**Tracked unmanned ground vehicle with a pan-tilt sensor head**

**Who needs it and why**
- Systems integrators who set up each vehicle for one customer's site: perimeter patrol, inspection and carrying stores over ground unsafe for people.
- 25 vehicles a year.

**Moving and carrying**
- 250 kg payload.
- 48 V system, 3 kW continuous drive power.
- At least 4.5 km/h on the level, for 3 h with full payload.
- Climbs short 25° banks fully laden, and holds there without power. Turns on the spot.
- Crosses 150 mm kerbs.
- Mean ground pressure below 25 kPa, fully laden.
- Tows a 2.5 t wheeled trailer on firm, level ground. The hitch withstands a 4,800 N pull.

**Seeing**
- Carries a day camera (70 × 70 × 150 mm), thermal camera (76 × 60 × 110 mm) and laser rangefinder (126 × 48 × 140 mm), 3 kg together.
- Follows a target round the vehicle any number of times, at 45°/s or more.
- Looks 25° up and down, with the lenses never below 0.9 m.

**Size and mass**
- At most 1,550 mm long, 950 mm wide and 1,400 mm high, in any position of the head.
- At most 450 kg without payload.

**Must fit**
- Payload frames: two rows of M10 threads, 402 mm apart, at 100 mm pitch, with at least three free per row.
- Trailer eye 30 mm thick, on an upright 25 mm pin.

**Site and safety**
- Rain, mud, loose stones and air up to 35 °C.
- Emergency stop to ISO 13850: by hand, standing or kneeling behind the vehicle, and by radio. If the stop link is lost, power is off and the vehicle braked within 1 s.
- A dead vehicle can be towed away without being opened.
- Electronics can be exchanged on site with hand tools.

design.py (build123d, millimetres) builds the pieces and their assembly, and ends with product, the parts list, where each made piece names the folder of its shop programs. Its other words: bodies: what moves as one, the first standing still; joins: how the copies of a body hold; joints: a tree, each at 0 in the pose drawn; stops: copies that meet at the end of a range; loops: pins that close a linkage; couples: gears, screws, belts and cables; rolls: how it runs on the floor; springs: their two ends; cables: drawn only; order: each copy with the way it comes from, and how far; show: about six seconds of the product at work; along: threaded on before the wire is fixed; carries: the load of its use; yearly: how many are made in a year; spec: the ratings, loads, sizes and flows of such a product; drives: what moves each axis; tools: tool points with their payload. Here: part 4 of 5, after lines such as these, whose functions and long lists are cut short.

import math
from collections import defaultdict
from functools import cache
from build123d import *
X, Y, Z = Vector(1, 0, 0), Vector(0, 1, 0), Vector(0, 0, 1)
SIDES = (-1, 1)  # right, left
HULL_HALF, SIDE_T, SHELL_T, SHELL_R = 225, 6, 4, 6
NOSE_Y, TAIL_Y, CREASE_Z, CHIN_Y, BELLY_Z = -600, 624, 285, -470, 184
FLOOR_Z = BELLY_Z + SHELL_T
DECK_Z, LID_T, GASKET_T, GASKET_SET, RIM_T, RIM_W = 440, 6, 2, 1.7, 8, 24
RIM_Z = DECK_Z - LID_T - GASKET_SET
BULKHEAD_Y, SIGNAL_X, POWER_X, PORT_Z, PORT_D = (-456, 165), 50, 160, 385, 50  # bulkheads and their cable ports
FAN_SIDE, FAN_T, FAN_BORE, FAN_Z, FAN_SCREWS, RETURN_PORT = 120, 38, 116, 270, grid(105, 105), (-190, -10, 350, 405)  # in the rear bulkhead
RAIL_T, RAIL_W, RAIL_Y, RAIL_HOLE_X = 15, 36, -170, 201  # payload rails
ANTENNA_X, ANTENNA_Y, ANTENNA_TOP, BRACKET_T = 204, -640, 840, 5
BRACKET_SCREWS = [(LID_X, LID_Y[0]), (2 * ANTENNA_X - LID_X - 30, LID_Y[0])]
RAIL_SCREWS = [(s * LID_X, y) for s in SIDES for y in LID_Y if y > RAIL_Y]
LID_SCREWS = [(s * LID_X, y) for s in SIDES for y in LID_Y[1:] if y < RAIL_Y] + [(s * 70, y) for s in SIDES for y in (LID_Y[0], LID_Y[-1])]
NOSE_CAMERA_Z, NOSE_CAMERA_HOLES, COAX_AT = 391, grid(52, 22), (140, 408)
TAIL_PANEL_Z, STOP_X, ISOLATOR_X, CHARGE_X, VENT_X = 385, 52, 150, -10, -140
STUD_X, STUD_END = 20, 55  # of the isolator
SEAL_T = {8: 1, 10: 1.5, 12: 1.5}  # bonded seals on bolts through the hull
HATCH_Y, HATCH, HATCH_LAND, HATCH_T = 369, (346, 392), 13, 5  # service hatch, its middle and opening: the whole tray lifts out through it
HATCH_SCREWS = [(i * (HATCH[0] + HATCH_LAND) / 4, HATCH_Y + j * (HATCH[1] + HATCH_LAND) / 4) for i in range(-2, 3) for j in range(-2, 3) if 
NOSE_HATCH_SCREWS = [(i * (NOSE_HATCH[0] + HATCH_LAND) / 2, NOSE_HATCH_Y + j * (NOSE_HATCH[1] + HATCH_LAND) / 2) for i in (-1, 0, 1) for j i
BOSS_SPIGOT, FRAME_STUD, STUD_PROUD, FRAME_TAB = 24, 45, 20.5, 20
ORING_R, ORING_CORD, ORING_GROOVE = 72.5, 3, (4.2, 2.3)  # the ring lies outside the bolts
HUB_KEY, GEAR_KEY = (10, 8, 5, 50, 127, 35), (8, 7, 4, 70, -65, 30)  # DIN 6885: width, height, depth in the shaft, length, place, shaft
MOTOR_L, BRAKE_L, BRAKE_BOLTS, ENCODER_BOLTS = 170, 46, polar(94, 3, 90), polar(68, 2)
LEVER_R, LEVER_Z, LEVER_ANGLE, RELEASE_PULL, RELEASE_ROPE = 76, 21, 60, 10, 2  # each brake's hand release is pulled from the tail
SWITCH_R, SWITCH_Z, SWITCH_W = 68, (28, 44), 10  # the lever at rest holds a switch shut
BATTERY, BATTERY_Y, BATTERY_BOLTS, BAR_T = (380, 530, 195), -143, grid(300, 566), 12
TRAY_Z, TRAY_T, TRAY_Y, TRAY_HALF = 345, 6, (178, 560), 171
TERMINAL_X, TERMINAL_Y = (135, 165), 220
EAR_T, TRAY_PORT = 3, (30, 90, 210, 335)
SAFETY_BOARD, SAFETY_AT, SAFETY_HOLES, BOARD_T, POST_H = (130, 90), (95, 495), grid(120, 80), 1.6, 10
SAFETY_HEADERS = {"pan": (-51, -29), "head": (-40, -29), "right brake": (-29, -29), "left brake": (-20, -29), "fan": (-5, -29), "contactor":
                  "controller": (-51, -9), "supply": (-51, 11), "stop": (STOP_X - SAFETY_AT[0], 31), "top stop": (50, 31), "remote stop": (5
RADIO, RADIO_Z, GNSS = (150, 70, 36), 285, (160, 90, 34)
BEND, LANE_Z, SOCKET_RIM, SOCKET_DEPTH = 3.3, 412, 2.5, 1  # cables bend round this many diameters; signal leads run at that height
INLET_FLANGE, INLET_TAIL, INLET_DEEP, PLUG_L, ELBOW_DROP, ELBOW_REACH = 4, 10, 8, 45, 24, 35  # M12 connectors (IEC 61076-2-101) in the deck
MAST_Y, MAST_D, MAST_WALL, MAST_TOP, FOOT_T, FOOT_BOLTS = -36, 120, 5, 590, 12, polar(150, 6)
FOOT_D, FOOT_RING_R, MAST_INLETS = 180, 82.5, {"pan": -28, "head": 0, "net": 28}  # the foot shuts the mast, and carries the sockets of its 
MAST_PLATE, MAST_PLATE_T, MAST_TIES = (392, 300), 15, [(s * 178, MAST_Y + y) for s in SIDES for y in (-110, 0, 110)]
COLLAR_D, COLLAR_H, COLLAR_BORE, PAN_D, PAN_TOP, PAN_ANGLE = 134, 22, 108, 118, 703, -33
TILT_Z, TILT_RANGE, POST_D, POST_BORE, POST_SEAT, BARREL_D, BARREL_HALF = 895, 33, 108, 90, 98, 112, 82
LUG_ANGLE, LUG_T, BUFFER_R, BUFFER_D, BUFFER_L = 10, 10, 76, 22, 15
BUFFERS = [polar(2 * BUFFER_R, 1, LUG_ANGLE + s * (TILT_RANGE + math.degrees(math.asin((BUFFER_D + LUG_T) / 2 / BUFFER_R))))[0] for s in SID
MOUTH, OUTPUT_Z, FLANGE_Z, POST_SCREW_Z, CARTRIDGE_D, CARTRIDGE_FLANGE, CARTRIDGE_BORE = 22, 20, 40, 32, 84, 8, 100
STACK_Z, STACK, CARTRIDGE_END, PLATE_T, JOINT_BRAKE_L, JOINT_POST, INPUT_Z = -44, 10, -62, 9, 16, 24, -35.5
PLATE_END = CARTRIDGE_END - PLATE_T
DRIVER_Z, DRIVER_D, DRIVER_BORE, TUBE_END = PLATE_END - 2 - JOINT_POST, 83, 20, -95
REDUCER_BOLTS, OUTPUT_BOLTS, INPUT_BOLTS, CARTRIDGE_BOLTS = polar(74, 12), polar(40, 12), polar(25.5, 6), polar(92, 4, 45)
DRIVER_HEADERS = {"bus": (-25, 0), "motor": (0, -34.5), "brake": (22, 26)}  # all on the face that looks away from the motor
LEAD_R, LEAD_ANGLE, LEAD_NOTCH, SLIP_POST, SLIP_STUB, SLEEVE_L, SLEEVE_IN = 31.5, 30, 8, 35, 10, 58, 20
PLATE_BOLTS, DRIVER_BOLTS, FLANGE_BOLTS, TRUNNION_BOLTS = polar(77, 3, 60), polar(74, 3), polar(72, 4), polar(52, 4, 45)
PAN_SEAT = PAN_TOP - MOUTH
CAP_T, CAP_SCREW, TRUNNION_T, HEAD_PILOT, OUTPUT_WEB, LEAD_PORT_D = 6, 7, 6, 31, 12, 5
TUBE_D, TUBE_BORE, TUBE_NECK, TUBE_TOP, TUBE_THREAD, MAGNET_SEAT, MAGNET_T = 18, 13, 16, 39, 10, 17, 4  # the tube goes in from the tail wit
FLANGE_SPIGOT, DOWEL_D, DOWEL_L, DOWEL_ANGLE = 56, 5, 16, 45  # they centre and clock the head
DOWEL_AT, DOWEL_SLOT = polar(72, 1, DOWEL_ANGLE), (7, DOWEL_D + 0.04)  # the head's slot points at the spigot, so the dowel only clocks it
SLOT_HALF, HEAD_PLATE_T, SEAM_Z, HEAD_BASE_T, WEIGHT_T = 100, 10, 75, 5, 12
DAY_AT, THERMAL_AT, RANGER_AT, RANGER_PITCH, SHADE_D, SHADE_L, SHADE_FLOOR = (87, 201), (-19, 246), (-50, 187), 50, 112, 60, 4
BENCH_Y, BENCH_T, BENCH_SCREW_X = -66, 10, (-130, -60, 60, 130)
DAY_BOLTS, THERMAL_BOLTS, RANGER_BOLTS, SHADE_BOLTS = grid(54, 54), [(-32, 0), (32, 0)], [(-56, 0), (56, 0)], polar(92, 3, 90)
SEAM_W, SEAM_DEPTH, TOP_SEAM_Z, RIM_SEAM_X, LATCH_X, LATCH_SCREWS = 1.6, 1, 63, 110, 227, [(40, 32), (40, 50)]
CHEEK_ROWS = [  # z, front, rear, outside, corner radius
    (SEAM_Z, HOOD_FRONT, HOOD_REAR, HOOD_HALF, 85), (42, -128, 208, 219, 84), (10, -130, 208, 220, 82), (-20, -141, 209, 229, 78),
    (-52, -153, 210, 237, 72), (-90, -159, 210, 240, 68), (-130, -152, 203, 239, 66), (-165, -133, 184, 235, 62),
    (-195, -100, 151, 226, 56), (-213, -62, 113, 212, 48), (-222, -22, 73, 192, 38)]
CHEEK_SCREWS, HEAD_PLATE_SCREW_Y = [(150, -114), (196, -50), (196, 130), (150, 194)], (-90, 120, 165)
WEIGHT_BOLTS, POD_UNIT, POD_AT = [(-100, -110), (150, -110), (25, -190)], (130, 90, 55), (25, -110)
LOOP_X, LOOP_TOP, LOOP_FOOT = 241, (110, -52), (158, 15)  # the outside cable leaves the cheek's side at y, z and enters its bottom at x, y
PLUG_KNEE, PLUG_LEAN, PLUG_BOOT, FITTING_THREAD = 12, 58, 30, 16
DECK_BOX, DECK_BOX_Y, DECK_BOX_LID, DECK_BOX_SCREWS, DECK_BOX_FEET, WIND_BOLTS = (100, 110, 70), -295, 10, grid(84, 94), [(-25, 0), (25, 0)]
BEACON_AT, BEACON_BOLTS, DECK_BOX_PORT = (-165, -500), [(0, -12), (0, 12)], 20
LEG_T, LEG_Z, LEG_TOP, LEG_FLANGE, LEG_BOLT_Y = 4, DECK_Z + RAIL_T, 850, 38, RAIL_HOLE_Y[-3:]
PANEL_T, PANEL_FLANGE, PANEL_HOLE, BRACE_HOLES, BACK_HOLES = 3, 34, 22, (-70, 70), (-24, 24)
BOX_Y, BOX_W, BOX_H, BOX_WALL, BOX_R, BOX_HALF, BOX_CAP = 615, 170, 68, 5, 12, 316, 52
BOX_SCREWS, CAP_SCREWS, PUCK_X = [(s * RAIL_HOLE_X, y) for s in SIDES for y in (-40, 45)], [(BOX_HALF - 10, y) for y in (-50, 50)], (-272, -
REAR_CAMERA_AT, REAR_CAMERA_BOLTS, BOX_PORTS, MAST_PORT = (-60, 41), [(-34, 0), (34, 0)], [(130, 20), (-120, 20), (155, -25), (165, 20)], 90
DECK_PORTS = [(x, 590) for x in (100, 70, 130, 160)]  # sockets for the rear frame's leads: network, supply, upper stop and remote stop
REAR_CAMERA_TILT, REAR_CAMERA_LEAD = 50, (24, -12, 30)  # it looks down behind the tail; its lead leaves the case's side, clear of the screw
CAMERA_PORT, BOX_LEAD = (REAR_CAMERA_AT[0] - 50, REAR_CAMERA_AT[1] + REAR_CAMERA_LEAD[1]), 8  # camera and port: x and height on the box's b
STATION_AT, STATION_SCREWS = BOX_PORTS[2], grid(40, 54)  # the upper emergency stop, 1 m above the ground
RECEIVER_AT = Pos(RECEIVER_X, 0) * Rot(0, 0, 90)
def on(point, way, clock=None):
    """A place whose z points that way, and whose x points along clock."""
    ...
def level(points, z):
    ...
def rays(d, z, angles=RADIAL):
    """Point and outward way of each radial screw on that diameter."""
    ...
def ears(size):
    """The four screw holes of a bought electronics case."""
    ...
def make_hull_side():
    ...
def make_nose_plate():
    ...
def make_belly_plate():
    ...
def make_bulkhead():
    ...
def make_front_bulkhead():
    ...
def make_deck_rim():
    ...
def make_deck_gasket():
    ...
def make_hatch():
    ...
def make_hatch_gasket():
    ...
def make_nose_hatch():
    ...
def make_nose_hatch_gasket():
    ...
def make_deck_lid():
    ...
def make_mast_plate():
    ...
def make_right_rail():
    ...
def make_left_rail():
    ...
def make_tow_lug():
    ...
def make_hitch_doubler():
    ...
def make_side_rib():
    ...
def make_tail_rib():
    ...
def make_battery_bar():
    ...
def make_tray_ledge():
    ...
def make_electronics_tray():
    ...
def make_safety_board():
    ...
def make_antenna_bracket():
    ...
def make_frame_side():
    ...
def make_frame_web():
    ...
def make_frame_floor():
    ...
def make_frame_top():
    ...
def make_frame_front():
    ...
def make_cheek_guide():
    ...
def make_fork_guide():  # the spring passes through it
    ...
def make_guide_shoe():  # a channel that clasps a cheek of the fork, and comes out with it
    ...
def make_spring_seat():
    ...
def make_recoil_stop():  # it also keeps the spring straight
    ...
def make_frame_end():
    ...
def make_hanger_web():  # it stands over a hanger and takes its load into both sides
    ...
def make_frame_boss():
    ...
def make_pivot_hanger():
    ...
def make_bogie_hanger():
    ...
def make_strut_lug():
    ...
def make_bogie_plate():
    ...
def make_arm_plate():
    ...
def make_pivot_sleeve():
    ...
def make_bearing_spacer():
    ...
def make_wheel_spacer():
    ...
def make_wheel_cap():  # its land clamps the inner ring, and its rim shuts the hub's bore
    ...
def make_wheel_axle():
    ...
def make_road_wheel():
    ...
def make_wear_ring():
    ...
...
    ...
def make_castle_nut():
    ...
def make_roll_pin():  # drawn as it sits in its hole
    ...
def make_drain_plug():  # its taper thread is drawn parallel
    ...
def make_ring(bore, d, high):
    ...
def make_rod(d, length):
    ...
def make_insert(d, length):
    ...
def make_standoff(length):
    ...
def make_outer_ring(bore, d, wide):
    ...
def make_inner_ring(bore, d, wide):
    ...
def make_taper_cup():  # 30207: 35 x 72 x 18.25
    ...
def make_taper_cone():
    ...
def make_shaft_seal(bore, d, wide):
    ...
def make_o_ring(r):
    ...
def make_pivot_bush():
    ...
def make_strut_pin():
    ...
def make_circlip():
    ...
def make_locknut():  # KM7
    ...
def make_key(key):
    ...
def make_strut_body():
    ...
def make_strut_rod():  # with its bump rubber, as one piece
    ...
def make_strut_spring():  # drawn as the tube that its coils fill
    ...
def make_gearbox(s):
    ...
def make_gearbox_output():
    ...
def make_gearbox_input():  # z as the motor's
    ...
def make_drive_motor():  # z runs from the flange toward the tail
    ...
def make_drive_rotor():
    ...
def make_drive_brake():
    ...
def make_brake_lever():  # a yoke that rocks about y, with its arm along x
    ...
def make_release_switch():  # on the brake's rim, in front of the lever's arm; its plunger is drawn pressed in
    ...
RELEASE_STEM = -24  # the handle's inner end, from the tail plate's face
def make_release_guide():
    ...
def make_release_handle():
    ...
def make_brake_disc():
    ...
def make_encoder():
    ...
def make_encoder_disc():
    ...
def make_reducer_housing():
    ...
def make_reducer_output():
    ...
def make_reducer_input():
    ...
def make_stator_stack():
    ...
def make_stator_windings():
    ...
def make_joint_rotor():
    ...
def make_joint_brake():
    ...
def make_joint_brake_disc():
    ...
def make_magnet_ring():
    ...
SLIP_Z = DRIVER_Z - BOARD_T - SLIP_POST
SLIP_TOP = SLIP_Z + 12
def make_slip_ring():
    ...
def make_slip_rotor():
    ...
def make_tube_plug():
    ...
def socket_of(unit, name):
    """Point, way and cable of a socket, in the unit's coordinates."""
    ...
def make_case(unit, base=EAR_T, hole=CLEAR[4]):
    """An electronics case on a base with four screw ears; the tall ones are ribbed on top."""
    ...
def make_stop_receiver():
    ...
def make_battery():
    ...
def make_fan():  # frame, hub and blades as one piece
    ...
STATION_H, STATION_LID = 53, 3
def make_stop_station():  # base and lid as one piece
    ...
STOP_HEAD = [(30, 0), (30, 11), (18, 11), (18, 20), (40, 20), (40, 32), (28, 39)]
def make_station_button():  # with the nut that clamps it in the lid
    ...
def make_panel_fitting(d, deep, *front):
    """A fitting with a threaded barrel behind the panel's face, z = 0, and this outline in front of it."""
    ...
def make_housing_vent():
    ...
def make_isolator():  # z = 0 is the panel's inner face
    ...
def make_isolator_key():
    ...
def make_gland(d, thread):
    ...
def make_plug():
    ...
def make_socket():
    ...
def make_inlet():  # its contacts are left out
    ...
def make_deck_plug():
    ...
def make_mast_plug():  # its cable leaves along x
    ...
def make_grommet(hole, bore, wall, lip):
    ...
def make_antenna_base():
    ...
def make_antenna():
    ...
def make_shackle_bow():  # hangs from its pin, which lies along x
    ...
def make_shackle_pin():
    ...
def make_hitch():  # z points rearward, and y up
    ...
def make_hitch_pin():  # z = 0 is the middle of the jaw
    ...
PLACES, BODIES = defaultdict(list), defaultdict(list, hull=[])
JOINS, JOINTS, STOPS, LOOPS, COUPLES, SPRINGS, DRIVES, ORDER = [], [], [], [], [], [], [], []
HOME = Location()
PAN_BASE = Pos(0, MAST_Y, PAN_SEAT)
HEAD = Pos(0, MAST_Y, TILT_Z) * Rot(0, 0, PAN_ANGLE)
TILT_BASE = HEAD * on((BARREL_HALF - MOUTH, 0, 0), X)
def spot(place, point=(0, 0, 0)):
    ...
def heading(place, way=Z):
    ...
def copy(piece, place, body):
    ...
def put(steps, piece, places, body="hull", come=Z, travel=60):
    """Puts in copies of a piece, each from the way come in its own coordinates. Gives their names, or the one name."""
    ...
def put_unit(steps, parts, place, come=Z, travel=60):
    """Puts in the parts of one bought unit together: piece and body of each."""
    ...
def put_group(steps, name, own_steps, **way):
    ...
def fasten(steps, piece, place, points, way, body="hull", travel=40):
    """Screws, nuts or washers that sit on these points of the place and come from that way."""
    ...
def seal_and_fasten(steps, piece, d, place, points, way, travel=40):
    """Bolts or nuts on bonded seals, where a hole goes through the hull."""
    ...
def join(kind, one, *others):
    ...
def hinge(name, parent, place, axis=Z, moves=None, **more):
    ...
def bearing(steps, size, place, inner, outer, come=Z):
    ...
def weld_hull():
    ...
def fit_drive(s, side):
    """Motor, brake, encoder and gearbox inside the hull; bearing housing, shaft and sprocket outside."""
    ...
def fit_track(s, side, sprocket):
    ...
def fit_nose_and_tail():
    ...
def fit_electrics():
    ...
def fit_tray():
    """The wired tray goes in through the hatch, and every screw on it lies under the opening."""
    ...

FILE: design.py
def close_deck():
    """The battery is charged in place; to change it, the deck is lifted in the workshop, with the mast's leads unplugged under its foot."""
    deck, steps, mast = Pos(0, 0, DECK_Z), [], []
    foot = put(mast, "Mast foot", Pos(0, MAST_Y, DECK_Z))
    join("weld", put(mast, "Mast tube", Pos(0, MAST_Y, DECK_Z + FOOT_T)), foot, put(mast, "Mast collar", Pos(0, MAST_Y, MAST_TOP)))  # TIG
    inlets = [on((x, MAST_Y, DECK_Z), -Z, Y) for x in MAST_INLETS.values()]
    put(mast, "Deck socket", inlets)
    put(steps, "Deck lid", deck)
    put(steps, "Mast O-ring", Pos(0, MAST_Y, DECK_Z + ORING_GROOVE[1] - ORING_CORD / 2))
    put_group(steps, "mast", mast, come=[0, 0, 1], travel=40)
    put(steps, "Mast plate", Pos(0, 0, DECK_Z - LID_T - MAST_PLATE_T), come=-Z)
    fasten(steps, "Sunk screw M8x35", Pos(0, MAST_Y, DECK_Z), level(FOOT_BOLTS, -LID_T - MAST_PLATE_T), -Z)
    seal_and_fasten(steps, "Bolt M8x20", 8, deck, level(MAST_TIES, 0), Z)
    put(steps, "Mast plug", [inlet * Pos(0, 0, INLET_FLANGE) for inlet in inlets])
    put(ORDER, "Deck gasket", Pos(0, 0, RIM_Z))
    put_group(ORDER, "deck", steps, come=[0, 0, 1], travel=80)
    fasten(ORDER, "Sunk screw M6x16", deck, level(LID_SCREWS, 0), Z)
    for rail in ("Right rail", "Left rail"):
        put(ORDER, rail, deck)
    fasten(ORDER, "Sunk screw M6x30", deck, level(RAIL_SCREWS, RAIL_T), Z)
    fasten(ORDER, "Deck socket", deck, level(DECK_PORTS, 0), Z)
    fit_tray()
    for hatch, screws in (("Hatch", HATCH_SCREWS), ("Nose hatch", NOSE_HATCH_SCREWS)):
        put(ORDER, f"{hatch} gasket", deck)
        put(ORDER, hatch, deck * Pos(0, 0, GASKET_SET))
        fasten(ORDER, "Sunk screw M4x12", deck, level(screws, GASKET_SET + HATCH_T), Z)
    fasten(ORDER, "Cable gland M12", deck, [(0, DECK_BOX_Y, 0)], Z)
    for s in SIDES:
        own, base = [], Pos(s * ANTENNA_X, ANTENNA_Y, DECK_Z + BRACKET_T)
        put(own, "Antenna bracket", on((0, 0, DECK_Z + BRACKET_T / 2), Z * s, X * s))
        put(own, "Antenna base", base)
        fasten(own, "Panel nut M16", base, [(0, 0, -BRACKET_T)], -Z)
        put_group(ORDER, f"antenna mount {s + 2}", own, come=[0, 0, 1], travel=70)
        fasten(ORDER, "Button screw M6x20", deck, [(s * x, y, BRACKET_T) for x, y in BRACKET_SCREWS], Z)
        put(ORDER, "Antenna", base)
    put(ORDER, "Beacon", deck * Pos(*BEACON_AT, 0))
    fasten(ORDER, "Cap screw M4x8", deck * Pos(*BEACON_AT, 0), level(BEACON_BOLTS, 4), Z)
    box = deck * Pos(0, DECK_BOX_Y, 0)
    lid = box * Pos(0, 0, DECK_BOX[2])
    put(ORDER, "Deck box", box)
    fasten(ORDER, "Cap screw M4x10", box, level(DECK_BOX_FEET, DECK_BOX_FLOOR), Z, travel=90)
    put(ORDER, "Deck box lid", lid)
    fasten(ORDER, "Sunk screw M4x20", lid, level(DECK_BOX_SCREWS, DECK_BOX_LID), Z)
    put(ORDER, "Wind sensor", lid * Pos(0, 0, DECK_BOX_LID))
    fasten(ORDER, "Cap screw M4x12", lid, level(WIND_BOLTS, DECK_BOX_LID + 4), Z, travel=110)


def fit_joint(steps, name, housing, base, turned_to, fixed, moving):
    """One pan or tilt drive in its housing: base is the cartridge's place, turned_to its output's."""
    rotor, core, own = f"{name} rotor", [], []
    cartridge = put(core, "Joint cartridge", base, fixed)
    stack, _ = put_unit(core, [("Stator stack", fixed), ("Stator windings", fixed)], base, -Z)
    gears = [copy("Reducer housing", base, fixed), copy("Reducer output", turned_to, moving), copy("Reducer input", base, rotor)]
    core.append({"put": gears, "from": heading(base), "travel": 60})
    fasten(core, "Cap screw M3x14", base, level(REDUCER_BOLTS, 7), Z, fixed)
    shaft = put(own, "Rotor shaft", base, rotor)
    magnets = put(own, "Joint rotor", base, rotor, -Z)
    put_group(core, f"{name} rotor set", own, come=heading(base, -Z), travel=60)
    fasten(core, "Cap screw M3x8", base, level(INPUT_BOLTS, ROTOR_WEB), -Z, rotor, 70)
    own = []
    plate = put(own, "Bearing plate", base, fixed)
    inner, outer = bearing(own, 6808, base * Pos(0, 0, CARTRIDGE_END - 7), rotor, fixed)
    sleeve = put(own, "Lead sleeve", base * Pos(*LEAD_PORT, PLATE_END), fixed, -Z)
    put_group(core, f"{name} tail bearing", own, come=heading(base, -Z), travel=50)
    fasten(core, "Cap screw M3x16", base, level(PLATE_BOLTS, PLATE_END), -Z, fixed)
    _, brake_disc = put_unit(core, [("Joint brake", fixed), ("Joint brake disc", rotor)], base, -Z)
    fasten(core, "Standoff M3x24", base, level(DRIVER_BOLTS, PLATE_END - 2), -Z, fixed)
    put_group(steps, f"{name} cartridge", core, come=heading(base), travel=140)
    fasten(steps, "Cap screw M4x16", base, level(CARTRIDGE_BOLTS, 0), Z, fixed, 50)
    seal = put(steps, "Shaft seal 80x100", base * on((0, 0, MOUTH), -Z), fixed, -Z)
    flange = put(steps, "Output flange", turned_to, moving)
    fasten(steps, "Cap screw M3x16", turned_to, level(OUTPUT_BOLTS, OUTPUT_Z + OUTPUT_WEB), Z, moving)
    own = []
    tube = put(own, "Cable tube", turned_to, moving)
    ring_name = put(own, "Magnet ring", turned_to, moving, -Z)
    put_group(steps, f"{name} tube set", own, come=heading(base, -Z), travel=200)
    fasten(steps, "Panel nut M16", turned_to, [(0, 0, OUTPUT_Z + OUTPUT_WEB)], Z, moving)
    # Stator, rotor, tail bearing, brake hub, magnet and lead sleeve are bonded with retaining compound; flange, seal, reducer and board come off with their screws
    join("glue", cartridge, stack)
    join("glue", shaft, magnets, brake_disc, inner)
    join("glue", tube, ring_name)
    join("glue", plate, sleeve)
    join("press", plate, outer)
    join("press", housing, seal)
    hinge(rotor, fixed, base)
    COUPLES.append({"follows": rotor, "drive": name, "ratio": -100, "between": [gears[2], gears[1]], "unit": True})
    # At 0.16 N m/A and 75% in the reducer, 24 N m take 2 A, and 60 degrees a second then 20.5 V with the winding's 1.85 ohm.
    # The driver holds the current to 4.5 A, which is the reducer's 54 N m
    DRIVES.append({"joint": name, "by": [stack, magnets], "rated": 24, "peak": 54, "speed": 60, "brake": True})
    return flange, tube


def radial_screws(steps, piece, place, screws, body):
    put(steps, piece, [place * on(point, way) for point, way in screws], body, travel=30)

def fit_pan_and_tilt():
    # The pan reducer's crossed roller bearing carries the head: 53 N m a g, against 124 N m while it runs and about 490 N m in a shock
    hinge("pan", "hull", PAN_BASE, moves="post")
    hinge("tilt", "post", HEAD, X, moves="head", range=[-TILT_RANGE, TILT_RANGE])
    steps, board = [], on((0, 0, DRIVER_Z), -Z)
    _, tube = fit_joint(steps, "pan", put(steps, "Pan housing", PAN_BASE), PAN_BASE, PAN_BASE * Rot(0, 0, PAN_ANGLE), "hull", "post")
    put(steps, "Driver board", PAN_BASE * board)
    fasten(steps, "Standoff M3x35", PAN_BASE, level(DRIVER_BOLTS, DRIVER_Z - BOARD_T), -Z)
    sleeve = put(steps, "Drive sleeve", PAN_BASE * on((0, 0, TUBE_END + SLEEVE_IN), -Z), "post")  # pushed on dry: it turns the slip ring, and takes up the tube's runout
    join("press", sleeve, tube, put_unit(steps, [("Slip ring", "hull"), ("Slip ring rotor", "post")], PAN_BASE, -Z)[1])
    fasten(steps, "Cap screw M3x8", PAN_BASE, level(DRIVER_BOLTS, SLIP_Z - 2.5), -Z, travel=60)
    radial_screws(steps, "Button screw M4x8", PAN_BASE, PAN_PLUGS, "hull")
    radial_screws(steps, "Housing vent", PAN_BASE, PAN_VENT, "hull")
    put_group(ORDER, "pan joint", steps, come=[0, 0, 1], travel=130)
    radial_screws(ORDER, "Sunk screw M5x20", Pos(0, MAST_Y, MAST_TOP), rays(COLLAR_D, COLLAR_SCREW_Z), "hull")
    steps, own = [], []
    barrel = put(steps, "Tilt barrel", TILT_BASE, "post")
    post, lug = put(steps, "Tilt post", HEAD, "post", -Z), put(steps, "Tilt lug", HEAD * Rot(LUG_ANGLE, 0, 0), "post", Y)
    join("weld", barrel, post, lug)  # TIG, dressed to a blend
    flange, tube = fit_joint(steps, "tilt", barrel, TILT_BASE, TILT_BASE, "post", "head")
    join("press", flange, put(steps, "Dowel 5x16", TILT_BASE * Pos(*DOWEL_AT[0], FLANGE_Z - DOWEL_L / 2), "head"))
    join("press", tube, put(steps, "Tube plug", TILT_BASE * Pos(0, 0, TUBE_TOP), "head"))
    put_group(ORDER, "tilt joint", steps, come=[0, 0, 1], travel=50)
    radial_screws(ORDER, "Sunk screw M5x20", HEAD, POST_SCREWS, "post")
    # The leads come up through the barrel's port with their plugs on, and out of its open end, before board and cap go in
    put(ORDER, "Driver board", TILT_BASE * board, "post")
    fasten(ORDER, "Cap screw M3x6", TILT_BASE, level(DRIVER_BOLTS, DRIVER_Z - BOARD_T), -Z, "post", 70)
    end = TILT_BASE * Pos(0, 0, BARREL_END)
    cap = put(own, "Barrel cap", end, "post")
    inner, outer = bearing(own, 6005, end * Pos(0, 0, -CAP_T), "head", "post", -Z)
    join("press", cap, outer)
    put_group(ORDER, "barrel end", own, come=heading(end, -Z), travel=40)
    radial_screws(ORDER, "Sunk screw M4x12", end, rays(BARREL_D, CAP_SCREW), "post")
    return inner, lug


def fit_head(trunnion_ring, lug):
    out = SLOT_HALF + HEAD_PLATE_T
    for s, plate, pod in ((1, "Driven plate", "Laser supply"), (-1, "Idle plate", "Video processor")):
        steps, face = [], HEAD * on((s * out, *POD_AT), X * s)
        put(steps, plate, HEAD * Pos(s * (out - HEAD_PLATE_T / 2), 0, 0), "head")
        put(steps, "Head weight", HEAD * Pos(s * (SLOT_HALF - WEIGHT_T / 2), 0, 0), "head", X * -s)
        fasten(steps, "Button screw M6x20", HEAD, [(s * (SLOT_HALF - WEIGHT_T), u, v) for u, v in WEIGHT_BOLTS], X * -s, "head")
        if s > 0:
            buffers = fasten(steps, "Tilt buffer", HEAD, [(SLOT_HALF, u, v) for u, v in BUFFERS], -X, "head")
            fasten(steps, "Cap screw M8x25", HEAD, [(SLOT_HALF - BUFFER_L, u, v) for u, v in BUFFERS], -X, "head")
            STOPS.extend({"joint": "tilt", "at": -k * TILT_RANGE, "between": [buffer, lug]} for k, buffer in zip(SIDES, buffers))
        put(steps, pod, face, "head")
        fasten(steps, "Cap screw M4x10", face, level(ears(POD_UNIT), EAR_T), Z, "head", 70)
        put_group(ORDER, plate.lower() + " set", steps, come=heading(HEAD, X * s), travel=60)
        if s > 0:
            fasten(ORDER, "Cap screw M5x20", HEAD, [(out, u, v) for u, v in FLANGE_BOLTS], X, "head")
    trunnion = put(ORDER, "Trunnion", HEAD * on((-out, 0, 0), X), "head", -Z)
    join("glue", trunnion, trunnion_ring)  # a slip fit with retaining compound
    join("press", trunnion, put(ORDER, "Trunnion seal", HEAD * on((-out - TRUNNION_T + 1, 0, 0), X), "head", -Z))
    fasten(ORDER, "Cap screw M5x16", HEAD, [(-out - TRUNNION_T, u, v) for u, v in TRUNNION_BOLTS], -X, "head")
    steps, top = [], SEAM_Z + HEAD_BASE_T
    put(steps, "Optical bench", HEAD, "head")
    for piece, at, bolts, lenses in (("Day camera", DAY_AT, DAY_BOLTS, [("Day camera lens", 0, 12)]), ("Thermal camera", THERMAL_AT, THERMAL_BOLTS, [("Thermal window", 0, 6)]),
                                     ("Rangefinder", RANGER_AT, RANGER_BOLTS, [("Laser lens", -RANGER_PITCH / 2, 22), ("Receiver lens", RANGER_PITCH / 2, 22)])):
        face = HEAD * on((at[0], BENCH_Y + BENCH_T, at[1]), -Y)
        steps.append({"put": [copy(piece, face, "head"), *(copy(lens, face * Pos(x, 0, z), "head") for lens, x, z in lenses)], "from": heading(HEAD, Y), "travel": 60})
        fasten(steps, "Sunk screw M4x20", face, level(bolts, BENCH_T), Z, "head")
    put(steps, "Head base", HEAD, "head", -Z)
    fasten(steps, "Sunk screw M5x16", HEAD, [(x, BENCH_Y + BENCH_T / 2, SEAM_Z) for x in BENCH_SCREW_X], -Z, "head")
    put_group(ORDER, "sensor set", steps, come=[0, 0, 1], travel=60)
    fasten(ORDER, "Cap screw M5x16", HEAD, [(s * (out - HEAD_PLATE_T / 2), y, top) for s in SIDES for y in HEAD_PLATE_SCREW_Y], Z, "head")
    for s, piece in zip(SIDES, ("Right cheek", "Left cheek")):
        steps = []
        shell = put(steps, piece, HEAD, "head")
        join("press", shell, *fasten(steps, "Insert M5x8", HEAD, [(s * x, y, SEAM_Z) for x, y in CHEEK_SCREWS], Z, "head"))  # melted in
        latch = [(s * LATCH_X, y, z) for y, z in LATCH_SCREWS]
        join("press", shell, *fasten(steps, "Insert M4x8", HEAD, latch, X * s, "head"))
        fasten(steps, "Button screw M4x8", HEAD, latch, X * s, "head")
        foot = HEAD * on((s * LOOP_FOOT[0], LOOP_FOOT[1], CHEEK_ROWS[-1][0]), -Z)
        put(steps, "Cable plug" if s > 0 else "Service socket", foot, "head")
        fasten(steps, "Panel nut M12", foot, [(0, 0, -10)], -Z, "head")
        if s > 0:
            fasten(steps, "Cable gland M12", HEAD, [(LOOP_X, *LOOP_TOP)], X, "head")
            fasten(steps, "Panel nut M12", HEAD, [(LOOP_X - 11, *LOOP_TOP)], -X, "head")
        put_group(ORDER, piece.lower() + " set", steps, come=heading(HEAD, X * s), travel=140)
        fasten(ORDER, "Cap screw M5x12", HEAD, [(s * x, y, top) for x, y in CHEEK_SCREWS], Z, "head")
    put(ORDER, "Hood", HEAD, "head", travel=240)
    put(ORDER, "Button screw M5x10", [HEAD * on(point, way) for point, way in hood_screws()], "head")
    shade = HEAD * on((DAY_AT[0], BENCH_Y, DAY_AT[1]), -Y)
    put(ORDER, "Lens shade", shade, "head", travel=80)
    fasten(ORDER, "Cap screw M4x12", shade, level(SHADE_BOLTS, SHADE_FLOOR), Z, "head", 80)


def fit_rear_frame():
    steps, own, box = [], [], Pos(0, BOX_Y, LEG_TOP)
    put(steps, "Left leg", HOME)
    put(steps, "Cross brace", BRACE, come=-X)
    put(steps, "Back panel", BACK, come=-X)
    put(steps, "Right leg", HOME, come=-X)
    for s in SIDES:
        fasten(steps, "Button screw M5x16", HOME, panel_screws(s, HULL_HALF), X * s)
        fasten(steps, "Lock nut M5", HOME, panel_screws(s, PANEL_HALF - PANEL_T), X * -s, travel=20)
    tube = put(own, "Radio box", box)
    join("snap", tube, put(own, "Box grommet", box * on((CAMERA_PORT[0], BOX_W / 2, CAMERA_PORT[1]), -Y), come=-Z))
    put(own, "Navigation unit", box * Pos(0, 0, BOX_WALL), come=X, travel=430)
    put(own, "Stop receiver", box * Pos(0, 0, BOX_WALL) * RECEIVER_AT, come=-Y, travel=110)
    fasten(own, "Button screw M4x12", box, level(ears(GNSS) + RECEIVER_SCREWS, 0), -Z)
    for turn in (0, 180):
        end, cap = box * Rot(0, 0, turn), []
        shell, inserts = put(cap, "Box cap", end), fasten(cap, "Insert M4x8", end, level(CAP_SCREWS, BOX_WALL + 0.25), -Z)
        join("press", shell, *inserts, *put(cap, "Insert M4x8", [end * on(point, way) for point, way in cap_side_screws(BOX_WALL + 0.25)]))  # melted in
        fasten(cap, "Box socket", end, [(BOX_HALF + BOX_CAP, y, z) for y, z in BOX_SOCKETS], X)
        fasten(cap, "Panel nut M12", end, [(BOX_HALF + BOX_CAP - 6, y, z) for y, z in BOX_SOCKETS], -X, travel=90)
        put_group(own, f"box end {turn}", cap, come=heading(end, X), travel=60)
        fasten(own, "Button screw M4x12", end, level(CAP_SCREWS, 0), -Z)
        radial_screws(own, "Button screw M4x12", end, cap_side_screws(0), "hull")
    join("glue", tube, *put(own, "Satellite antenna", [box * Pos(x, 0, BOX_H) for x in PUCK_X]))  # self-adhesive
    station = box * Pos(*STATION_AT, BOX_H)
    own.append({"put": [copy("Stop station", station, "hull"), copy("Stop station button", station * Pos(0, 0, STATION_H), "hull")], "from": [0, 0, 1], "travel": 20})
    fasten(own, "Cap screw M4x10", station, level(STATION_SCREWS, 5), Z, travel=100)
    camera = box * on((REAR_CAMERA_AT[0], BOX_W / 2, REAR_CAMERA_AT[1]), Y, -X)
    put(own, "Rear camera", camera)
    fasten(own, "Button screw M5x10", camera, level(REAR_CAMERA_BOLTS, 3), Z, travel=90)
    fasten(own, "Cable gland M16", box, level(BOX_PORTS, 0), -Z)
    put_group(steps, "box", own, come=[0, 0, 1], travel=100)
    fasten(steps, "Button screw M5x10", box, level(BOX_SCREWS, -LEG_T), -Z)
    put_group(ORDER, "rear frame", steps, come=[0, 0, 1], travel=60)
    fasten(ORDER, "Bolt M10x16", HOME, [(s * RAIL_HOLE_X, y, LEG_Z + LEG_T) for s in SIDES for y in LEG_BOLT_Y], Z)
    fasten(ORDER, "Deck plug", HOME, level(DECK_PORTS, DECK_Z + INLET_FLANGE), Z, travel=20)


# Every screw without a lock nut gets threadlocker, which also seals those that go through the deck. Nose camera, marker lamp, drain plug, the
# spigots of mast, post and barrel, and the rear box's caps, fittings and stop station are bedded on sealant. Neither is drawn or listed as a join
weld_hull()
SPROCKETS = [fit_drive(s, side) for s, side in zip(SIDES, ("right", "left"))]
fit_nose_and_tail()
for track_of in zip(SIDES, ("right", "left"), SPROCKETS):
    fit_track(*track_of)
fit_electrics()
close_deck()
fit_head(*fit_pan_and_tilt())
fit_rear_frame()


# ---- Cables; only the loop on the head, the leads in the rear frame and the coaxial leads show.
# Long runs are tied to adhesive mounts every 150, which aren't drawn
def bends(d, corners, place=HOME, body="hull"):
    """Points and directions along a run whose corners are rounded to over three diameters."""
    corners = [Vector(c) for c in corners]
    ways = [(b - a).normalized() for a, b in zip(corners, corners[1:])]
    marks = [(corners[0], ways[0])]
    for corner, a, b in zip(corners[1:], ways, ways[1:]):
        half, r = math.radians(a.get_angle(b)) / 2, BEND * d
        if half > 0.01:
            middle = [(corner + (b - a).normalized() * r * (1 / math.cos(half) - 1), (a + b).normalized())] * (half > 0.4)
            marks += [(corner - a * r * math.tan(half), a), *middle, (corner + b * r * math.tan(half), b)]
    return [[body, spot(place, point), heading(place, way)] for point, way in marks + [(corners[-1], ways[-1])]]


def cable(d, *corners, place=HOME, body="hull", before=()):
    return {"d": d, "finish": "black rubber", "through": [*before, *bends(d, corners, place, body)]}


def plug(unit, name, out=0, frame=HOME):
    """Where a cable starts in a unit's socket, or the point that far out from it."""
    point, way, _ = socket_of(unit, name)
    return Vector(spot(frame.inverse() * PLACES[unit][0], point + way * (out or -SOCKET_DEPTH)))


def link(d, one, other):
    return cable(d, plug(*one), plug(*other))


def header(name, z):
    """Up from a connector of the safety board to that height."""
    x, y, _ = Vector(SAFETY_AT) + Vector(SAFETY_HEADERS[name])
    return [(x, y, TRAY_Z + TRAY_T + POST_H + BOARD_T), (x, y, z)]


def rise(unit, name, z, frame=HOME):
    start = plug(unit, name, frame=frame)
    return [start, (start.X, start.Y, z)]


def forward(x, z):
    """Through the rear bulkhead's signal port at x and z, and on over the battery."""
    lane = SIGNAL_X + 1.6 * (x - SIGNAL_X)
    return [(lane, 250, LANE_Z), (x, 195, z), (x, 158, z), (lane, 122, LANE_Z), (lane, 60, LANE_Z)]


def power_cables():
    minus, plus = (Vector(x, BATTERY_Y + TERMINAL_Y + 9, FLOOR_Z + BAR_T + BATTERY[2] - 24) for x in TERMINAL_X)
    studs = [Vector(ISOLATOR_X + s * STUD_X, TAIL_Y - SHELL_T - STUD_END, TAIL_PANEL_Z) for s in SIDES]
    charge = Vector(CHARGE_X, TAIL_Y - 36, TAIL_PANEL_Z)
    return [
        cable(9, plus, plus + Y * 92, plug("Fuse holder", "battery", 12), plug("Fuse holder", "battery")),
        cable(9, minus, minus + Y * 24, (148, 150, 376), (148, 205, 376), plug("Motor controller", "minus", 50), plug("Motor controller", "minus")),
        cable(9, plug("Fuse holder", "load"), plug("Fuse holder", "load", 12), studs[1] - Y * 170, studs[1]),
        cable(9, studs[0], plug("Contactor", "live")),
        cable(9, plug("Contactor", "load"), plug("Motor controller", "plus", 31), plug("Motor controller", "plus")),
        link(6, ("Contactor", "branch"), ("Branch fuse", "live")),
        link(6, ("Branch fuse", "load"), ("Converter", "feed")),
        link(6, ("Converter", "return"), ("Motor controller", "return")),
        cable(7, charge, charge - Y * 68, (CHARGE_X, 470, 420), (22, 330, 420), plug("Battery", "charge", 80), plug("Battery", "charge")),
        cable(6, *header("supply", 410), (22, 470, 410), plug("Converter", "board", 38), plug("Converter", "board")),
        cable(4, plug("Converter", "computer"), plug("Converter", "computer", 37), plug("Computer", "supply", 33), plug("Computer", "supply")),
        link(4, ("Converter", "switch"), ("Video switch", "supply")),
    ]


def drive_cables(s, side):
    motor = PLACES["Drive motor"][s > 0]
    box, brake, encoder = (Vector(spot(motor, (x, 0, z))) for x, z in ((72, 122 + 10 * -s), (56, MOTOR_L + 7), (28, MOTOR_L + BRAKE_L + 14)))
    down, back = header(f"{side} brake", 390), plug("Motor controller", f"{side} encoder", 30)
    bend = plug("Motor controller", f"{side} motor", 38.5)
    switch, z = PLACES["Release switch"][s > 0], sum(SWITCH_Z) / 2
    terminal = [Vector(spot(switch.inverse() * motor, (r, -6 * s, MOTOR_L + 7))) for r in (80, 55)]
    return [
        cable(11, plug("Motor controller", f"{side} motor"), bend, (bend.X, box.Y, box.Z), box),
        cable(5, plug("Motor controller", f"{side} encoder"), back, (back.X + 9 * (s > 0), encoder.Y, encoder.Z), encoder),
        cable(4, *down, (down[1][0], brake.Y, down[1][2]), (down[1][0], brake.Y, brake.Z), brake),
        cable(3, (SWITCH_R, s * SWITCH_W / 2, z), (SWITCH_R, s * 40, z), *terminal, place=switch),
        {"d": RELEASE_ROPE, "finish": "steel", "through": [[f"{side} brake lever", spot(PLACES["Brake lever"][s > 0], (LEVER_R, 0, 3)), [0, 1, 0]],
                                                           [f"{side} brake release", spot(PLACES["Release handle"][s > 0], (0, 0, RELEASE_STEM)), [0, 1, 0]]]},
    ]


def control_cables():
    stop, top = header("stop", TAIL_PANEL_Z), DECK_Z + DECK_BOX[2] + DECK_BOX_LID
    fan = Vector(45, BULKHEAD_Y[1] + SHELL_T + FAN_T, FAN_Z + 45)
    return [
        cable(4, *stop, (STOP_X, TAIL_Y - 50, TAIL_PANEL_Z)),
        *(cable(4, *header(name, LANE_Z + 4), (*port, LANE_Z + 4), (*port, DECK_Z - INLET_TAIL)) for name, port in zip(("top stop", "remote stop"), DECK_PORTS[2:])),
        cable(3, *header("fan", 398), (70, 440, 398), (70, 228, 398), (70, 228, fan.Z), (fan.X, 228, fan.Z), fan),
        cable(4, *header("contactor", plug("Contactor", "coil").Z), plug("Contactor", "coil")),
        cable(5, *header("controller", 395), (33, 462, 395), (33, 425, 395), plug("Motor controller", "safety", 23), plug("Motor controller", "safety")),
        link(4, ("Computer", "bus"), ("Motor controller", "bus")),
        cable(4, plug("Motor controller", "battery"), plug("Motor controller", "battery", 36), plug("Battery", "bus")),
        cable(3, *rise("Inertial unit", "bus", plug("Computer", "inertial").Z), plug("Computer", "inertial")),
        cable(5, *rise("Video switch", "computer", 404), (2, 440, 404), plug("Computer", "net", 20), plug("Computer", "net")),
        cable(4, plug("Computer", "wind"), plug("Computer", "wind", 45), (-70, 360, LANE_Z), *forward(40, 398), (-55, 20, LANE_Z), (-55, -150, LANE_Z), (0, DECK_BOX_Y, LANE_Z), (0, DECK_BOX_Y, top)),
        cable(5, *rise("Video switch", "radio", 422), (80, 330, 422), *forward(66, 388), (SIGNAL_X, -380, LANE_Z), (SIGNAL_X, -425, 402), *rise("Radio", "net", 402)[::-1]),
        cable(4, *rise("Radio", "camera", plug("Driving camera", "net").Z), plug("Driving camera", "net")),
        cable(3, *rise("Radio", "beacon", 350), (-120, -530, 350), (-120, -530, 422), (*BEACON_AT, 422), (*BEACON_AT, DECK_Z)),  # with slack to lift the deck
    ]


def coax(s, side):
    (x, z), start = COAX_AT, plug("Radio", f"{side} antenna")
    foot = Vector(s * ANTENNA_X, ANTENNA_Y, DECK_Z + BRACKET_T - 36)
    return cable(4, start, (s * x, start.Y, start.Z), (s * x, start.Y, z), (s * x, NOSE_Y - 22, z), foot - Z * 20, foot)


def rear_cables():
    deck_net, deck_supply, deck_stop, deck_remote = DECK_PORTS
    box_net, box_supply, box_stop, box_remote = [(x, BOX_Y + y) for x, y in BOX_PORTS]
    under, over, loop = DECK_Z - INLET_TAIL, DECK_Z + INLET_FLANGE + PLUG_L, plug("Stop receiver", "loop")
    inside, nav = plug("Navigation unit", "net").Z, "Navigation unit"
    camera, into = Vector(spot(PLACES["Rear camera"][0], REAR_CAMERA_LEAD)), plug(nav, "camera")
    return [
        cable(6, *rise("Video switch", "rear", 410), (*deck_net, 410), (*deck_net, under)),
        cable(6, plug("Computer", "rear"), plug("Computer", "rear", 28), (*deck_supply, 408), (*deck_supply, under)),
        cable(6, (*deck_net, over), (*deck_net, 530), (92, 590, 590), (102, 595, 645), (150, 610, 690), (*box_net, 780), (*box_net, inside), plug(nav, "net")),
        cable(6, (*deck_supply, over), (*deck_supply, 530), (45, 590, 578), (0, 615, 645), (*box_supply, 780), (*box_supply, inside), plug(nav, "supply")),
        cable(4, (*deck_stop, over), (*deck_stop, 520), (190, 582, 550), (190, 582, 720), (*box_stop, 780), (*box_stop, LEG_TOP + BOX_H)),
        cable(4, (*deck_remote, over), (*deck_remote, 505), (205, 582, 528), (205, 582, 690), (*box_remote, 790), (*box_remote, loop.Z), loop),
        cable(4, camera, (CAMERA_PORT[0], camera.Y, camera.Z), (CAMERA_PORT[0], into.Y, into.Z), into),
        *(cable(3, (x, BOX_Y, LEG_TOP + BOX_H), (x, BOX_Y, inside + 14), plug(nav, name, 12), plug(nav, name)) for x, name in zip(PUCK_X, ("far antenna", "near antenna"))),
    ]


def joint_cables(base, body):
    """Motor with its Hall sensors, and brake, through the driver board's notch and back up into their plugs."""
    face = DRIVER_Z - BOARD_T
    return [cable(d, (*port, z), (*port, face - loop), (u, -v, face - loop), (u, -v, face), place=base, body=body)
            for d, port, z, loop, (u, v) in ((4, LEAD_PORT, STACK_Z - STACK - 5, 27, DRIVER_HEADERS["motor"]), (2.5, BRAKE_LEAD, PLATE_END - 2, 20, DRIVER_HEADERS["brake"]))]


def mast_cables():
    """From the tray to the plugs under the mast's foot, and on from its sockets."""
    u, ring_end, tail, low = DRIVER_HEADERS["bus"][0], PAN_SEAT + SLIP_Z - 42, DECK_Z + INLET_TAIL, DECK_Z - INLET_FLANGE - ELBOW_DROP
    runs = {"pan": (header("pan", LANE_Z) + forward(48, 401), u, PAN_SEAT + DRIVER_Z - BOARD_T), "head": (header("head", LANE_Z) + forward(55, 400), -4, ring_end),
            "net": (rise("Video switch", "head", LANE_Z) + forward(62, 396), 5, ring_end)}
    return [run for name, (way, end, top) in runs.items() for x in [MAST_INLETS[name]]
            for run in (cable(5, *way, (x, MAST_Y + ELBOW_REACH + 14, low), (x, MAST_Y + ELBOW_REACH, low)),
                        cable(5, (x, MAST_Y, tail), (x, MAST_Y, tail + 12), (end, MAST_Y, ring_end - 12), (end, MAST_Y, top)))]


def post_cables():
    """From the slip ring up the post, through the barrel's port and past the tilt driver's rim, and to that driver or out through the trunnion."""
    start, top, gap = PAN_SEAT + SLIP_TOP - TILT_Z, PAN_SEAT + FLANGE_Z - TILT_Z, -(DRIVER_D + CARTRIDGE_BORE) / 4
    board, u, port = BARREL_HALF - MOUTH + DRIVER_Z - BOARD_T, DRIVER_HEADERS["bus"][0], BARREL_PORT_X + 5
    turn = board - 20
    trunk = bends(5, [(0, 2.2, start), (0, 2.2, top), (port, 3, top + 60), (port, 3, gap), (turn, 3, gap), (turn, 0, 0), (-BARREL_HALF + 2, 0, 0)], HEAD, "post")
    into = plug("Video processor", "trunk", frame=HEAD)
    return [
        cable(4, (0, -2.6, start), (0, -2.6, top), (port, -4, top + 60), (port, -4, gap), (turn - 6, -4, gap), (turn - 6, u, 0), (board, u, 0), place=HEAD, body="post"),
        cable(5, (-SLOT_HALF - HEAD_PLATE_T, 0, 0), (into.X, 0, 0), into, place=HEAD, body="head", before=trunk),
    ]


def head_cables():
    def at(unit, name, out=0):
        return plug(unit, name, out, HEAD)

    video, laser, bottom = "Video processor", "Laser supply", CHEEK_ROWS[-1][0]
    boot = Vector(*LOOP_FOOT, bottom - PLUG_KNEE)
    way = Vector(math.sin(math.radians(PLUG_LEAN)), 0, -math.cos(math.radians(PLUG_LEAN)))
    runs = [
        (5, *rise(video, "day", 112, HEAD), at("Day camera", "net", 40) - Z * 70, at("Day camera", "net", 40), at("Day camera", "net")),
        (5, *rise(video, "thermal", THERMAL_AT[1], HEAD), at("Thermal camera", "net", 46), at("Thermal camera", "net")),
        (5, *rise(video, "laser", 100, HEAD), *rise(laser, "video", 100, HEAD)[::-1]),
        (5, *rise(laser, "rangefinder", 140, HEAD), at("Rangefinder", "net", 40) - Z * 40, at("Rangefinder", "net", 40), at("Rangefinder", "net")),
        (4, at(video, "service"), (-LOOP_FOOT[0], LOOP_FOOT[1], bottom + FITTING_THREAD)),
        (4, at(laser, "return"), (*LOOP_FOOT, bottom + FITTING_THREAD)),
        (6, at(laser, "arming"), at(laser, "arming", 20), (at(laser, "arming").X, *LOOP_TOP), (304, *LOOP_TOP), (304, 108, -118), (246, 95, -151), (284, 72, -226), (250, 40, -276), boot + way * 55, boot + way * PLUG_BOOT),
    ]
    return [cable(*run, place=HEAD, body="head") for run in runs]


# Rails
#   51.2 V, 200 A at most: battery, fuse, isolator, contactor, motor controller, in 25 mm2. Charge socket to the battery's own fused port, 20 A in 2 x 2.5 mm2.
#   24 V, 15 A: converter, fed through the branch fuse from the contactor's live side and returned to the controller's minus; to computer and video
#     switch on its own protected outputs, and to the safety board, which fuses stop loop (3 A), pan and head (4 A each), fan and stop receiver (1 A each).
#   24 V RUN, 2.2 A: through both contacts of both stop buttons, the remote stop's receiver, both brakes' release switches and a relay that holds itself, so that it
#     stays off until the operator resets it. The receiver opens 0.5 s after it loses the operator's stop transmitter, and the relay drops 0.1 s after the board's
#     heartbeat ends. RUN feeds the contactor coil, both drive brakes and the gate drives of both joint drivers, and enables the controller (safe torque off).
#   24 V over Ethernet, 2 A: video switch to radio and head. 5 V, 0.2 A: controller to encoders. 3.3 V: on each board.
# Loads and inputs
#   Drive motors, 35 A, 90 A peak: a channel of the controller each; 3 x 6 mm2 silicone cores with Hall sensors and thermistor in one sheath.
#   Motor encoders: the controller's encoder inputs. Drive brakes, 1 A each, and their release switches: safety board J4, J5, in one four-core lead each.
#   Contactor coil: J3. Stop buttons: J2, J9. Stop receiver: J11. Fan: J10.
#   Pan and tilt motors, 2 A, 4.5 A peak, measured in two phases, with Hall sensors: driver board J2. Their brakes, 0.25 A: J3. Their angle: the sensor on
#     that board, beside the magnet ring. The pan driver hangs on safety board J7; the tilt driver on J8, through the slip ring.
#   Day and thermal camera: video processor. Rangefinder: laser supply, which is armed by the loop outside the left cheek.
#   Driving camera, marker lamp, both antennas: radio. Rear camera, satellite antennas: navigation unit.
#   Inertial unit, wind sensor: computer. CAN runs from the computer to controller, battery, safety board and both drivers.
CABLES = [
    *power_cables(), *drive_cables(-1, "right"), *drive_cables(1, "left"), *control_cables(), coax(-1, "right"), coax(1, "left"), *rear_cables(),
    *mast_cables(), *joint_cables(PAN_BASE, "hull"), *post_cables(), *joint_cables(TILT_BASE, "post"), *head_cables(),
]


def copies(piece, shape):
    return [place * shape for place in PLACES[piece]]


if __name__ == "__main__":
    assembly = Compound(children=[
        *copies("Side rib", make_side_rib()),  # Side rib
        *copies("Tail rib", make_tail_rib()),  # Tail rib
        *copies("Nose plate", make_nose_plate()),  # Nose plate
        *copies("Belly plate", make_belly_plate()),  # Belly plate
        *copies("Bulkhead", make_bulkhead()),  # Bulkhead
        *copies("Front bulkhead", make_front_bulkhead()),  # Front bulkhead
        *copies("Deck rim", make_deck_rim()),  # Deck rim
        *copies("Tow lug", make_tow_lug()),  # Tow lug
        *copies("Hitch doubler", make_hitch_doubler()),  # Hitch doubler
        *copies("Battery bar", make_battery_bar()),  # Battery bar
        *copies("Tray ledge", make_tray_ledge()),  # Tray ledge
        *copies("Frame boss", make_frame_boss()),  # Frame boss
        *copies("Pivot hanger", make_pivot_hanger()),  # Pivot hanger
        *copies("Bogie hanger", make_bogie_hanger()),  # Bogie hanger
        *copies("Strut lug", make_strut_lug()),  # Strut lug
        *copies("Fork cheek", make_fork_cheek()),  # Fork cheek
        *copies("Hull side", make_hull_side()),  # Hull side
        *copies("Frame side", make_frame_side()),  # Frame side
        *copies("Frame web", make_frame_web()),  # Frame web
        *copies("Frame floor", make_frame_floor()),  # Frame floor
        *copies("Frame top", make_frame_top()),  # Frame top
        *copies("Frame front", make_frame_front()),  # Frame front
        *copies("Fork guide", make_fork_guide()),  # Fork guide
        *copies("Cheek guide", make_cheek_guide()),  # Cheek guide
        *copies("Guide shoe", make_guide_shoe()),  # Guide shoe
        *copies("Spring seat", make_spring_seat()),  # Spring seat
        *copies("Recoil stop", make_recoil_stop()),  # Recoil stop
        *copies("Frame end", make_frame_end()),  # Frame end
        *copies("Hanger web", make_hanger_web()),  # Hanger web
        *copies("Bogie plate", make_bogie_plate()),  # Bogie plate
        *copies("Arm plate", make_arm_plate()),  # Arm plate
        *copies("Head weight", make_head_weight()),  # Head weight
        *copies("Fork shank", make_fork_shank()),  # Fork shank
        *copies("Pivot sleeve", make_pivot_sleeve()),  # Pivot sleeve
        *copies("Bearing spacer", make_bearing_spacer()),  # Bearing spacer
        *copies("Wheel spacer", make_wheel_spacer()),  # Wheel spacer
        *copies("Wheel axle", make_wheel_axle()),  # Wheel axle
        *copies("Wheel cap", make_wheel_cap()),  # Wheel cap
        *copies("Spring collar", make_spring_collar()),  # Spring collar
        *copies("Tension rod", make_tension_rod()),  # Tension rod
        *copies("Sprocket hub", make_sprocket_hub()),  # Sprocket hub
        *copies("Drive shaft", make_drive_shaft()),  # Drive shaft
        *copies("Rotor shaft", make_rotor_shaft()),  # Rotor shaft
        *copies("Sprocket", make_sprocket()),  # Sprocket
        *copies("Wear ring", make_wear_ring()),  # Wear ring
        *copies("Recoil spring", make_recoil_spring()),  # Recoil spring
        *copies("Tyre", make_tyre()),  # Tyre
        *copies("Deck gasket", make_deck_gasket()),  # Deck gasket
        *copies("Hatch gasket", make_hatch_gasket()),  # Hatch gasket
        *copies("Nose hatch gasket", make_nose_hatch_gasket()),  # Nose hatch gasket
        *copies("Antenna bracket", make_antenna_bracket()),  # Antenna bracket
        *copies("Cable tube", make_cable_tube()),  # Cable tube
        *copies("Road wheel", make_road_wheel()),  # Road wheel
        *copies("Drive housing", make_drive_housing()),  # Drive housing
        *copies("Joint cartridge", make_joint_cartridge()),  # Joint cartridge
        *copies("Bearing plate", make_bearing_plate()),  # Bearing plate
        *copies("Trunnion", make_trunnion()),  # Trunnion
        *copies("Electronics tray", make_electronics_tray()),  # Electronics tray
        *copies("Output flange", make_output_flange()),  # Output flange
        *copies("Deck lid", make_deck_lid()),  # Deck lid
        *copies("Nose hatch", make_nose_hatch()),  # Nose hatch
        *copies("Hatch", make_hatch()),  # Hatch
        *copies("Right rail", make_right_rail()),  # Right rail
        *copies("Left rail", make_left_rail()),  # Left rail
        *copies("Mast foot", make_mast_foot()),  # Mast foot
        *copies("Mast plate", make_mast_plate()),  # Mast plate
        *copies("Mast tube", make_mast_tube()),  # Mast tube
        *copies("Mast collar", make_mast_collar()),  # Mast collar
        *copies("Pan housing", make_pan_housing()),  # Pan housing
        *copies("Tilt barrel", make_tilt_barrel()),  # Tilt barrel
        *copies("Tilt post", make_tilt_post()),  # Tilt post
        *copies("Tilt lug", make_tilt_lug()),  # Tilt lug
        *copies("Barrel cap", make_barrel_cap()),  # Barrel cap
        *copies("Idler", make_idler()),  # Idler
        *copies("Idler hub", make_idler_hub()),  # Idler hub
        *copies("Driven plate", make_driven_plate()),  # Driven plate
        *copies("Idle plate", make_idle_plate()),  # Idle plate
        *copies("Optical bench", make_optical_bench()),  # Optical bench
        *copies("Lens shade", make_lens_shade()),  # Lens shade
        *copies("Deck box", make_deck_box()),  # Deck box
        *copies("Deck box lid", make_deck_box_lid()),  # Deck box lid
        *copies("Radio box", make_radio_box()),  # Radio box
        *copies("Left leg", make_left_leg()),  # Left leg
        *copies("Right leg", make_right_leg()),  # Right leg
        *copies("Head base", make_head_base()),  # Head base
        *copies("Cross brace", make_cross_brace()),  # Cross brace
        *copies("Back panel", make_back_panel()),  # Back panel
        *copies("Hood", make_hood()),  # Hood
        *copies("Left cheek", make_left_cheek()),  # Left cheek
        *copies("Right cheek", make_right_cheek()),  # Right cheek
        *copies("Box cap", make_box_cap()),  # Box cap
        *copies("Safety board", make_safety_board()),  # Safety board
        *copies("Driver board", make_driver_board()),  # Driver board

        *copies("Rubber track", make_belt()),  # Rubber track
        *copies("Bearing 6204 inner ring", make_inner_ring(20, 47, 14)),  # Bearing 6204 inner ring
        *copies("Bearing 6204 outer ring", make_outer_ring(20, 47, 14)),  # Bearing 6204 outer ring
        *copies("Bearing 6005 inner ring", make_inner_ring(25, 47, 12)),  # Bearing 6005 inner ring
        *copies("Bearing 6005 outer ring", make_outer_ring(25, 47, 12)),  # Bearing 6005 outer ring
        *copies("Bearing 6808 inner ring", make_inner_ring(40, 52, 7)),  # Bearing 6808 inner ring
        *copies("Bearing 6808 outer ring", make_outer_ring(40, 52, 7)),  # Bearing 6808 outer ring
        *copies("Taper bearing cup", make_taper_cup()),  # Taper bearing cup
        *copies("Taper bearing cone", make_taper_cone()),  # Taper bearing cone
        *copies("Shaft seal 50x72", make_shaft_seal(50, 72, 8)),  # Shaft seal 50x72
        *copies("Shaft seal 80x100", make_shaft_seal(80, 100, 10)),  # Shaft seal 80x100
        *copies("Housing O-ring", make_o_ring(ORING_R)),  # Housing O-ring
        *copies("Mast O-ring", make_o_ring(FOOT_RING_R)),  # Mast O-ring
        *copies("Bonded seal M8", make_ring(8.7, 13, SEAL_T[8])),  # Bonded seal M8
        *copies("Bonded seal M10", make_ring(10.7, 16, SEAL_T[10])),  # Bonded seal M10
        *copies("Bonded seal M12", make_ring(12.7, 18, SEAL_T[12])),  # Bonded seal M12
        *copies("Lock nut M5", make_nut(5, 6.2)),  # Lock nut M5
        *copies("Lead sleeve", make_ring(4.1, LEAD_PORT_D - 0.05, PLATE_T + 2)),  # Lead sleeve
        *copies("Pivot bush", make_pivot_bush()),  # Pivot bush
        *copies("Locknut KM7", make_locknut()),  # Locknut KM7
        *copies("Key 8x7x70", make_key(GEAR_KEY)),  # Key 8x7x70
        *copies("Key 10x8x50", make_key(HUB_KEY)),  # Key 10x8x50
        *copies("Heavy washer M16", make_ring(17, 45, 5)),  # Heavy washer M16
        *copies("Shim ring 20x28x2", make_ring(20.1, 28, 2)),  # Shim ring 20x28x2
        *copies("Shim ring 12x18x0.5", make_ring(12.1, 18, 0.5)),  # Shim ring 12x18x0.5
        *copies("Thin nut M12", make_nut(12, 6)),  # Thin nut M12
        *copies("Lock nut M12", make_nut(12, 14.4)),  # Lock nut M12
        *copies("Nut M12", make_nut(12, 10.8)),  # Nut M12
        *copies("Castle nut M12", make_castle_nut()),  # Castle nut M12
        *copies("Spring pin 3x16", make_roll_pin()),  # Spring pin 3x16
        *copies("Drain plug", make_drain_plug()),  # Drain plug
        *copies("Frame stud", make_rod(12, FRAME_STUD)),  # Frame stud
        *copies("Strut pin", make_strut_pin()),  # Strut pin
        *copies("Circlip", make_circlip()),  # Circlip
        *copies("Dowel 5x16", make_ring(0, DOWEL_D, DOWEL_L)),  # Dowel 5x16
        *copies("Insert M5x8", make_insert(5, 8)),  # Insert M5x8
        *copies("Insert M4x8", make_insert(4, 8)),  # Insert M4x8
        *copies("Panel nut M22", make_nut(22, 5, 27)),  # Panel nut M22
        *copies("Panel nut M16", make_nut(16, 5, 21)),  # Panel nut M16
        *copies("Standoff M3x10", make_standoff(POST_H)),  # Standoff M3x10
        *copies("Standoff M3x24", make_standoff(JOINT_POST)),  # Standoff M3x24
        *copies("Standoff M3x35", make_standoff(SLIP_POST)),  # Standoff M3x35
        *copies("Strut body", make_strut_body()),  # Strut body
        *copies("Strut rod", make_strut_rod()),  # Strut rod
        *copies("Strut spring", make_strut_spring()),  # Strut spring
        *copies("Right gearbox", make_gearbox(-1)),  # Right gearbox
        *copies("Left gearbox", make_gearbox(1)),  # Left gearbox
        *copies("Gearbox output", make_gearbox_output()),  # Gearbox output
        *copies("Gearbox input", make_gearbox_input()),  # Gearbox input
        *copies("Drive motor", make_drive_motor()),  # Drive motor
        *copies("Drive motor rotor", make_drive_rotor()),  # Drive motor rotor
        *copies("Drive brake", make_drive_brake()),  # Drive brake
        *copies("Drive brake disc", make_brake_disc()),  # Drive brake disc
        *copies("Brake lever", make_brake_lever()),  # Brake lever
        *copies("Release switch", make_release_switch()),  # Release switch
        *copies("Release guide", make_release_guide()),  # Release guide
        *copies("Release handle", make_release_handle()),  # Release handle
        *copies("Motor encoder", make_encoder()),  # Motor encoder
        *copies("Motor encoder disc", make_encoder_disc()),  # Motor encoder disc
        *copies("Reducer housing", make_reducer_housing()),  # Reducer housing
        *copies("Reducer output", make_reducer_output()),  # Reducer output
        *copies("Reducer input", make_reducer_input()),  # Reducer input
        *copies("Stator stack", make_stator_stack()),  # Stator stack
        *copies("Stator windings", make_stator_windings()),  # Stator windings
        *copies("Joint rotor", make_joint_rotor()),  # Joint rotor
        *copies("Joint brake", make_joint_brake()),  # Joint brake
        *copies("Joint brake disc", make_joint_brake_disc()),  # Joint brake disc
        *copies("Magnet ring", make_magnet_ring()),  # Magnet ring
        *copies("Slip ring", make_slip_ring()),  # Slip ring
        *copies("Slip ring rotor", make_slip_rotor()),  # Slip ring rotor
        *copies("Drive sleeve", make_ring(SLIP_STUB - 0.5, TUBE_BORE + 0.5, SLEEVE_L)),  # Drive sleeve
        *copies("Tube plug", make_tube_plug()),  # Tube plug
        *copies("Trunnion seal", make_ring(5, 17.04, 10)),  # Trunnion seal
        *copies("Tilt buffer", make_ring(8.2, BUFFER_D, BUFFER_L)),  # Tilt buffer
        *copies("Battery", make_battery()),  # Battery
        *copies("Motor controller", make_case("Motor controller")),  # Motor controller
        *copies("Contactor", make_case("Contactor")),  # Contactor
        *copies("Fuse holder", make_case("Fuse holder")),  # Fuse holder
        *copies("Branch fuse", make_case("Branch fuse")),  # Branch fuse
        *copies("Converter", make_case("Converter")),  # Converter
        *copies("Computer", make_case("Computer")),  # Computer
        *copies("Video switch", make_case("Video switch")),  # Video switch
        *copies("Inertial unit", make_case("Inertial unit")),  # Inertial unit
        *copies("Laser supply", make_case("Laser supply")),  # Laser supply
        *copies("Video processor", make_case("Video processor")),  # Video processor
        *copies("Radio", make_case("Radio")),  # Radio
        *copies("Navigation unit", make_case("Navigation unit", 9, 4)),  # Navigation unit
        *copies("Stop receiver", make_stop_receiver()),  # Stop receiver
        *copies("Fan", make_fan()),  # Fan
        *copies("Stop button", make_panel_fitting(22, 50, *STOP_HEAD)),  # Stop button
        *copies("Stop station", make_stop_station()),  # Stop station
        *copies("Stop station button", make_station_button()),  # Stop station button
        *copies("Isolator", make_isolator()),  # Isolator
        *copies("Isolator key", make_isolator_key()),  # Isolator key
        *copies("Charge socket", make_panel_fitting(22, 36, (34, 0), (34, 6), (28, 6), (28, 22))),  # Charge socket
        *copies("Breather", make_panel_fitting(22, 18, (30, 0), (30, 8), (24, 12))),  # Breather
        *copies("Housing vent", make_housing_vent()),  # Housing vent
        *copies("Cable gland M12", make_gland(12, FITTING_THREAD)),  # Cable gland M12
        *copies("Cable gland M16", make_gland(16, 8)),  # Cable gland M16
        *copies("Panel nut M12", make_nut(12, 3, 15)),  # Panel nut M12
        *copies("Service socket", make_socket()),  # Service socket
        *copies("Cable plug", make_plug()),  # Cable plug
        *copies("Box socket", make_socket()),  # Box socket
        *copies("Deck socket", make_inlet()),  # Deck socket
        *copies("Deck plug", make_deck_plug()),  # Deck plug
        *copies("Mast plug", make_mast_plug()),  # Mast plug
        *copies("Box grommet", make_grommet(BOX_LEAD, 4, BOX_WALL, 9.6)),  # Box grommet
        *copies("Coax grommet", make_grommet(8, 4, SHELL_T, 9.6)),  # Coax grommet
        *copies("Bulkhead grommet", make_grommet(PORT_D, 44, SHELL_T, 55)),  # Bulkhead grommet
        *copies("Antenna base", make_antenna_base()),  # Antenna base
        *copies("Antenna", make_antenna()),  # Antenna
        *copies("Shackle bow", make_shackle_bow()),  # Shackle bow
        *copies("Shackle pin", make_shackle_pin()),  # Shackle pin
        *copies("Hitch", make_hitch()),  # Hitch
        *copies("Hitch pin", make_hitch_pin()),  # Hitch pin
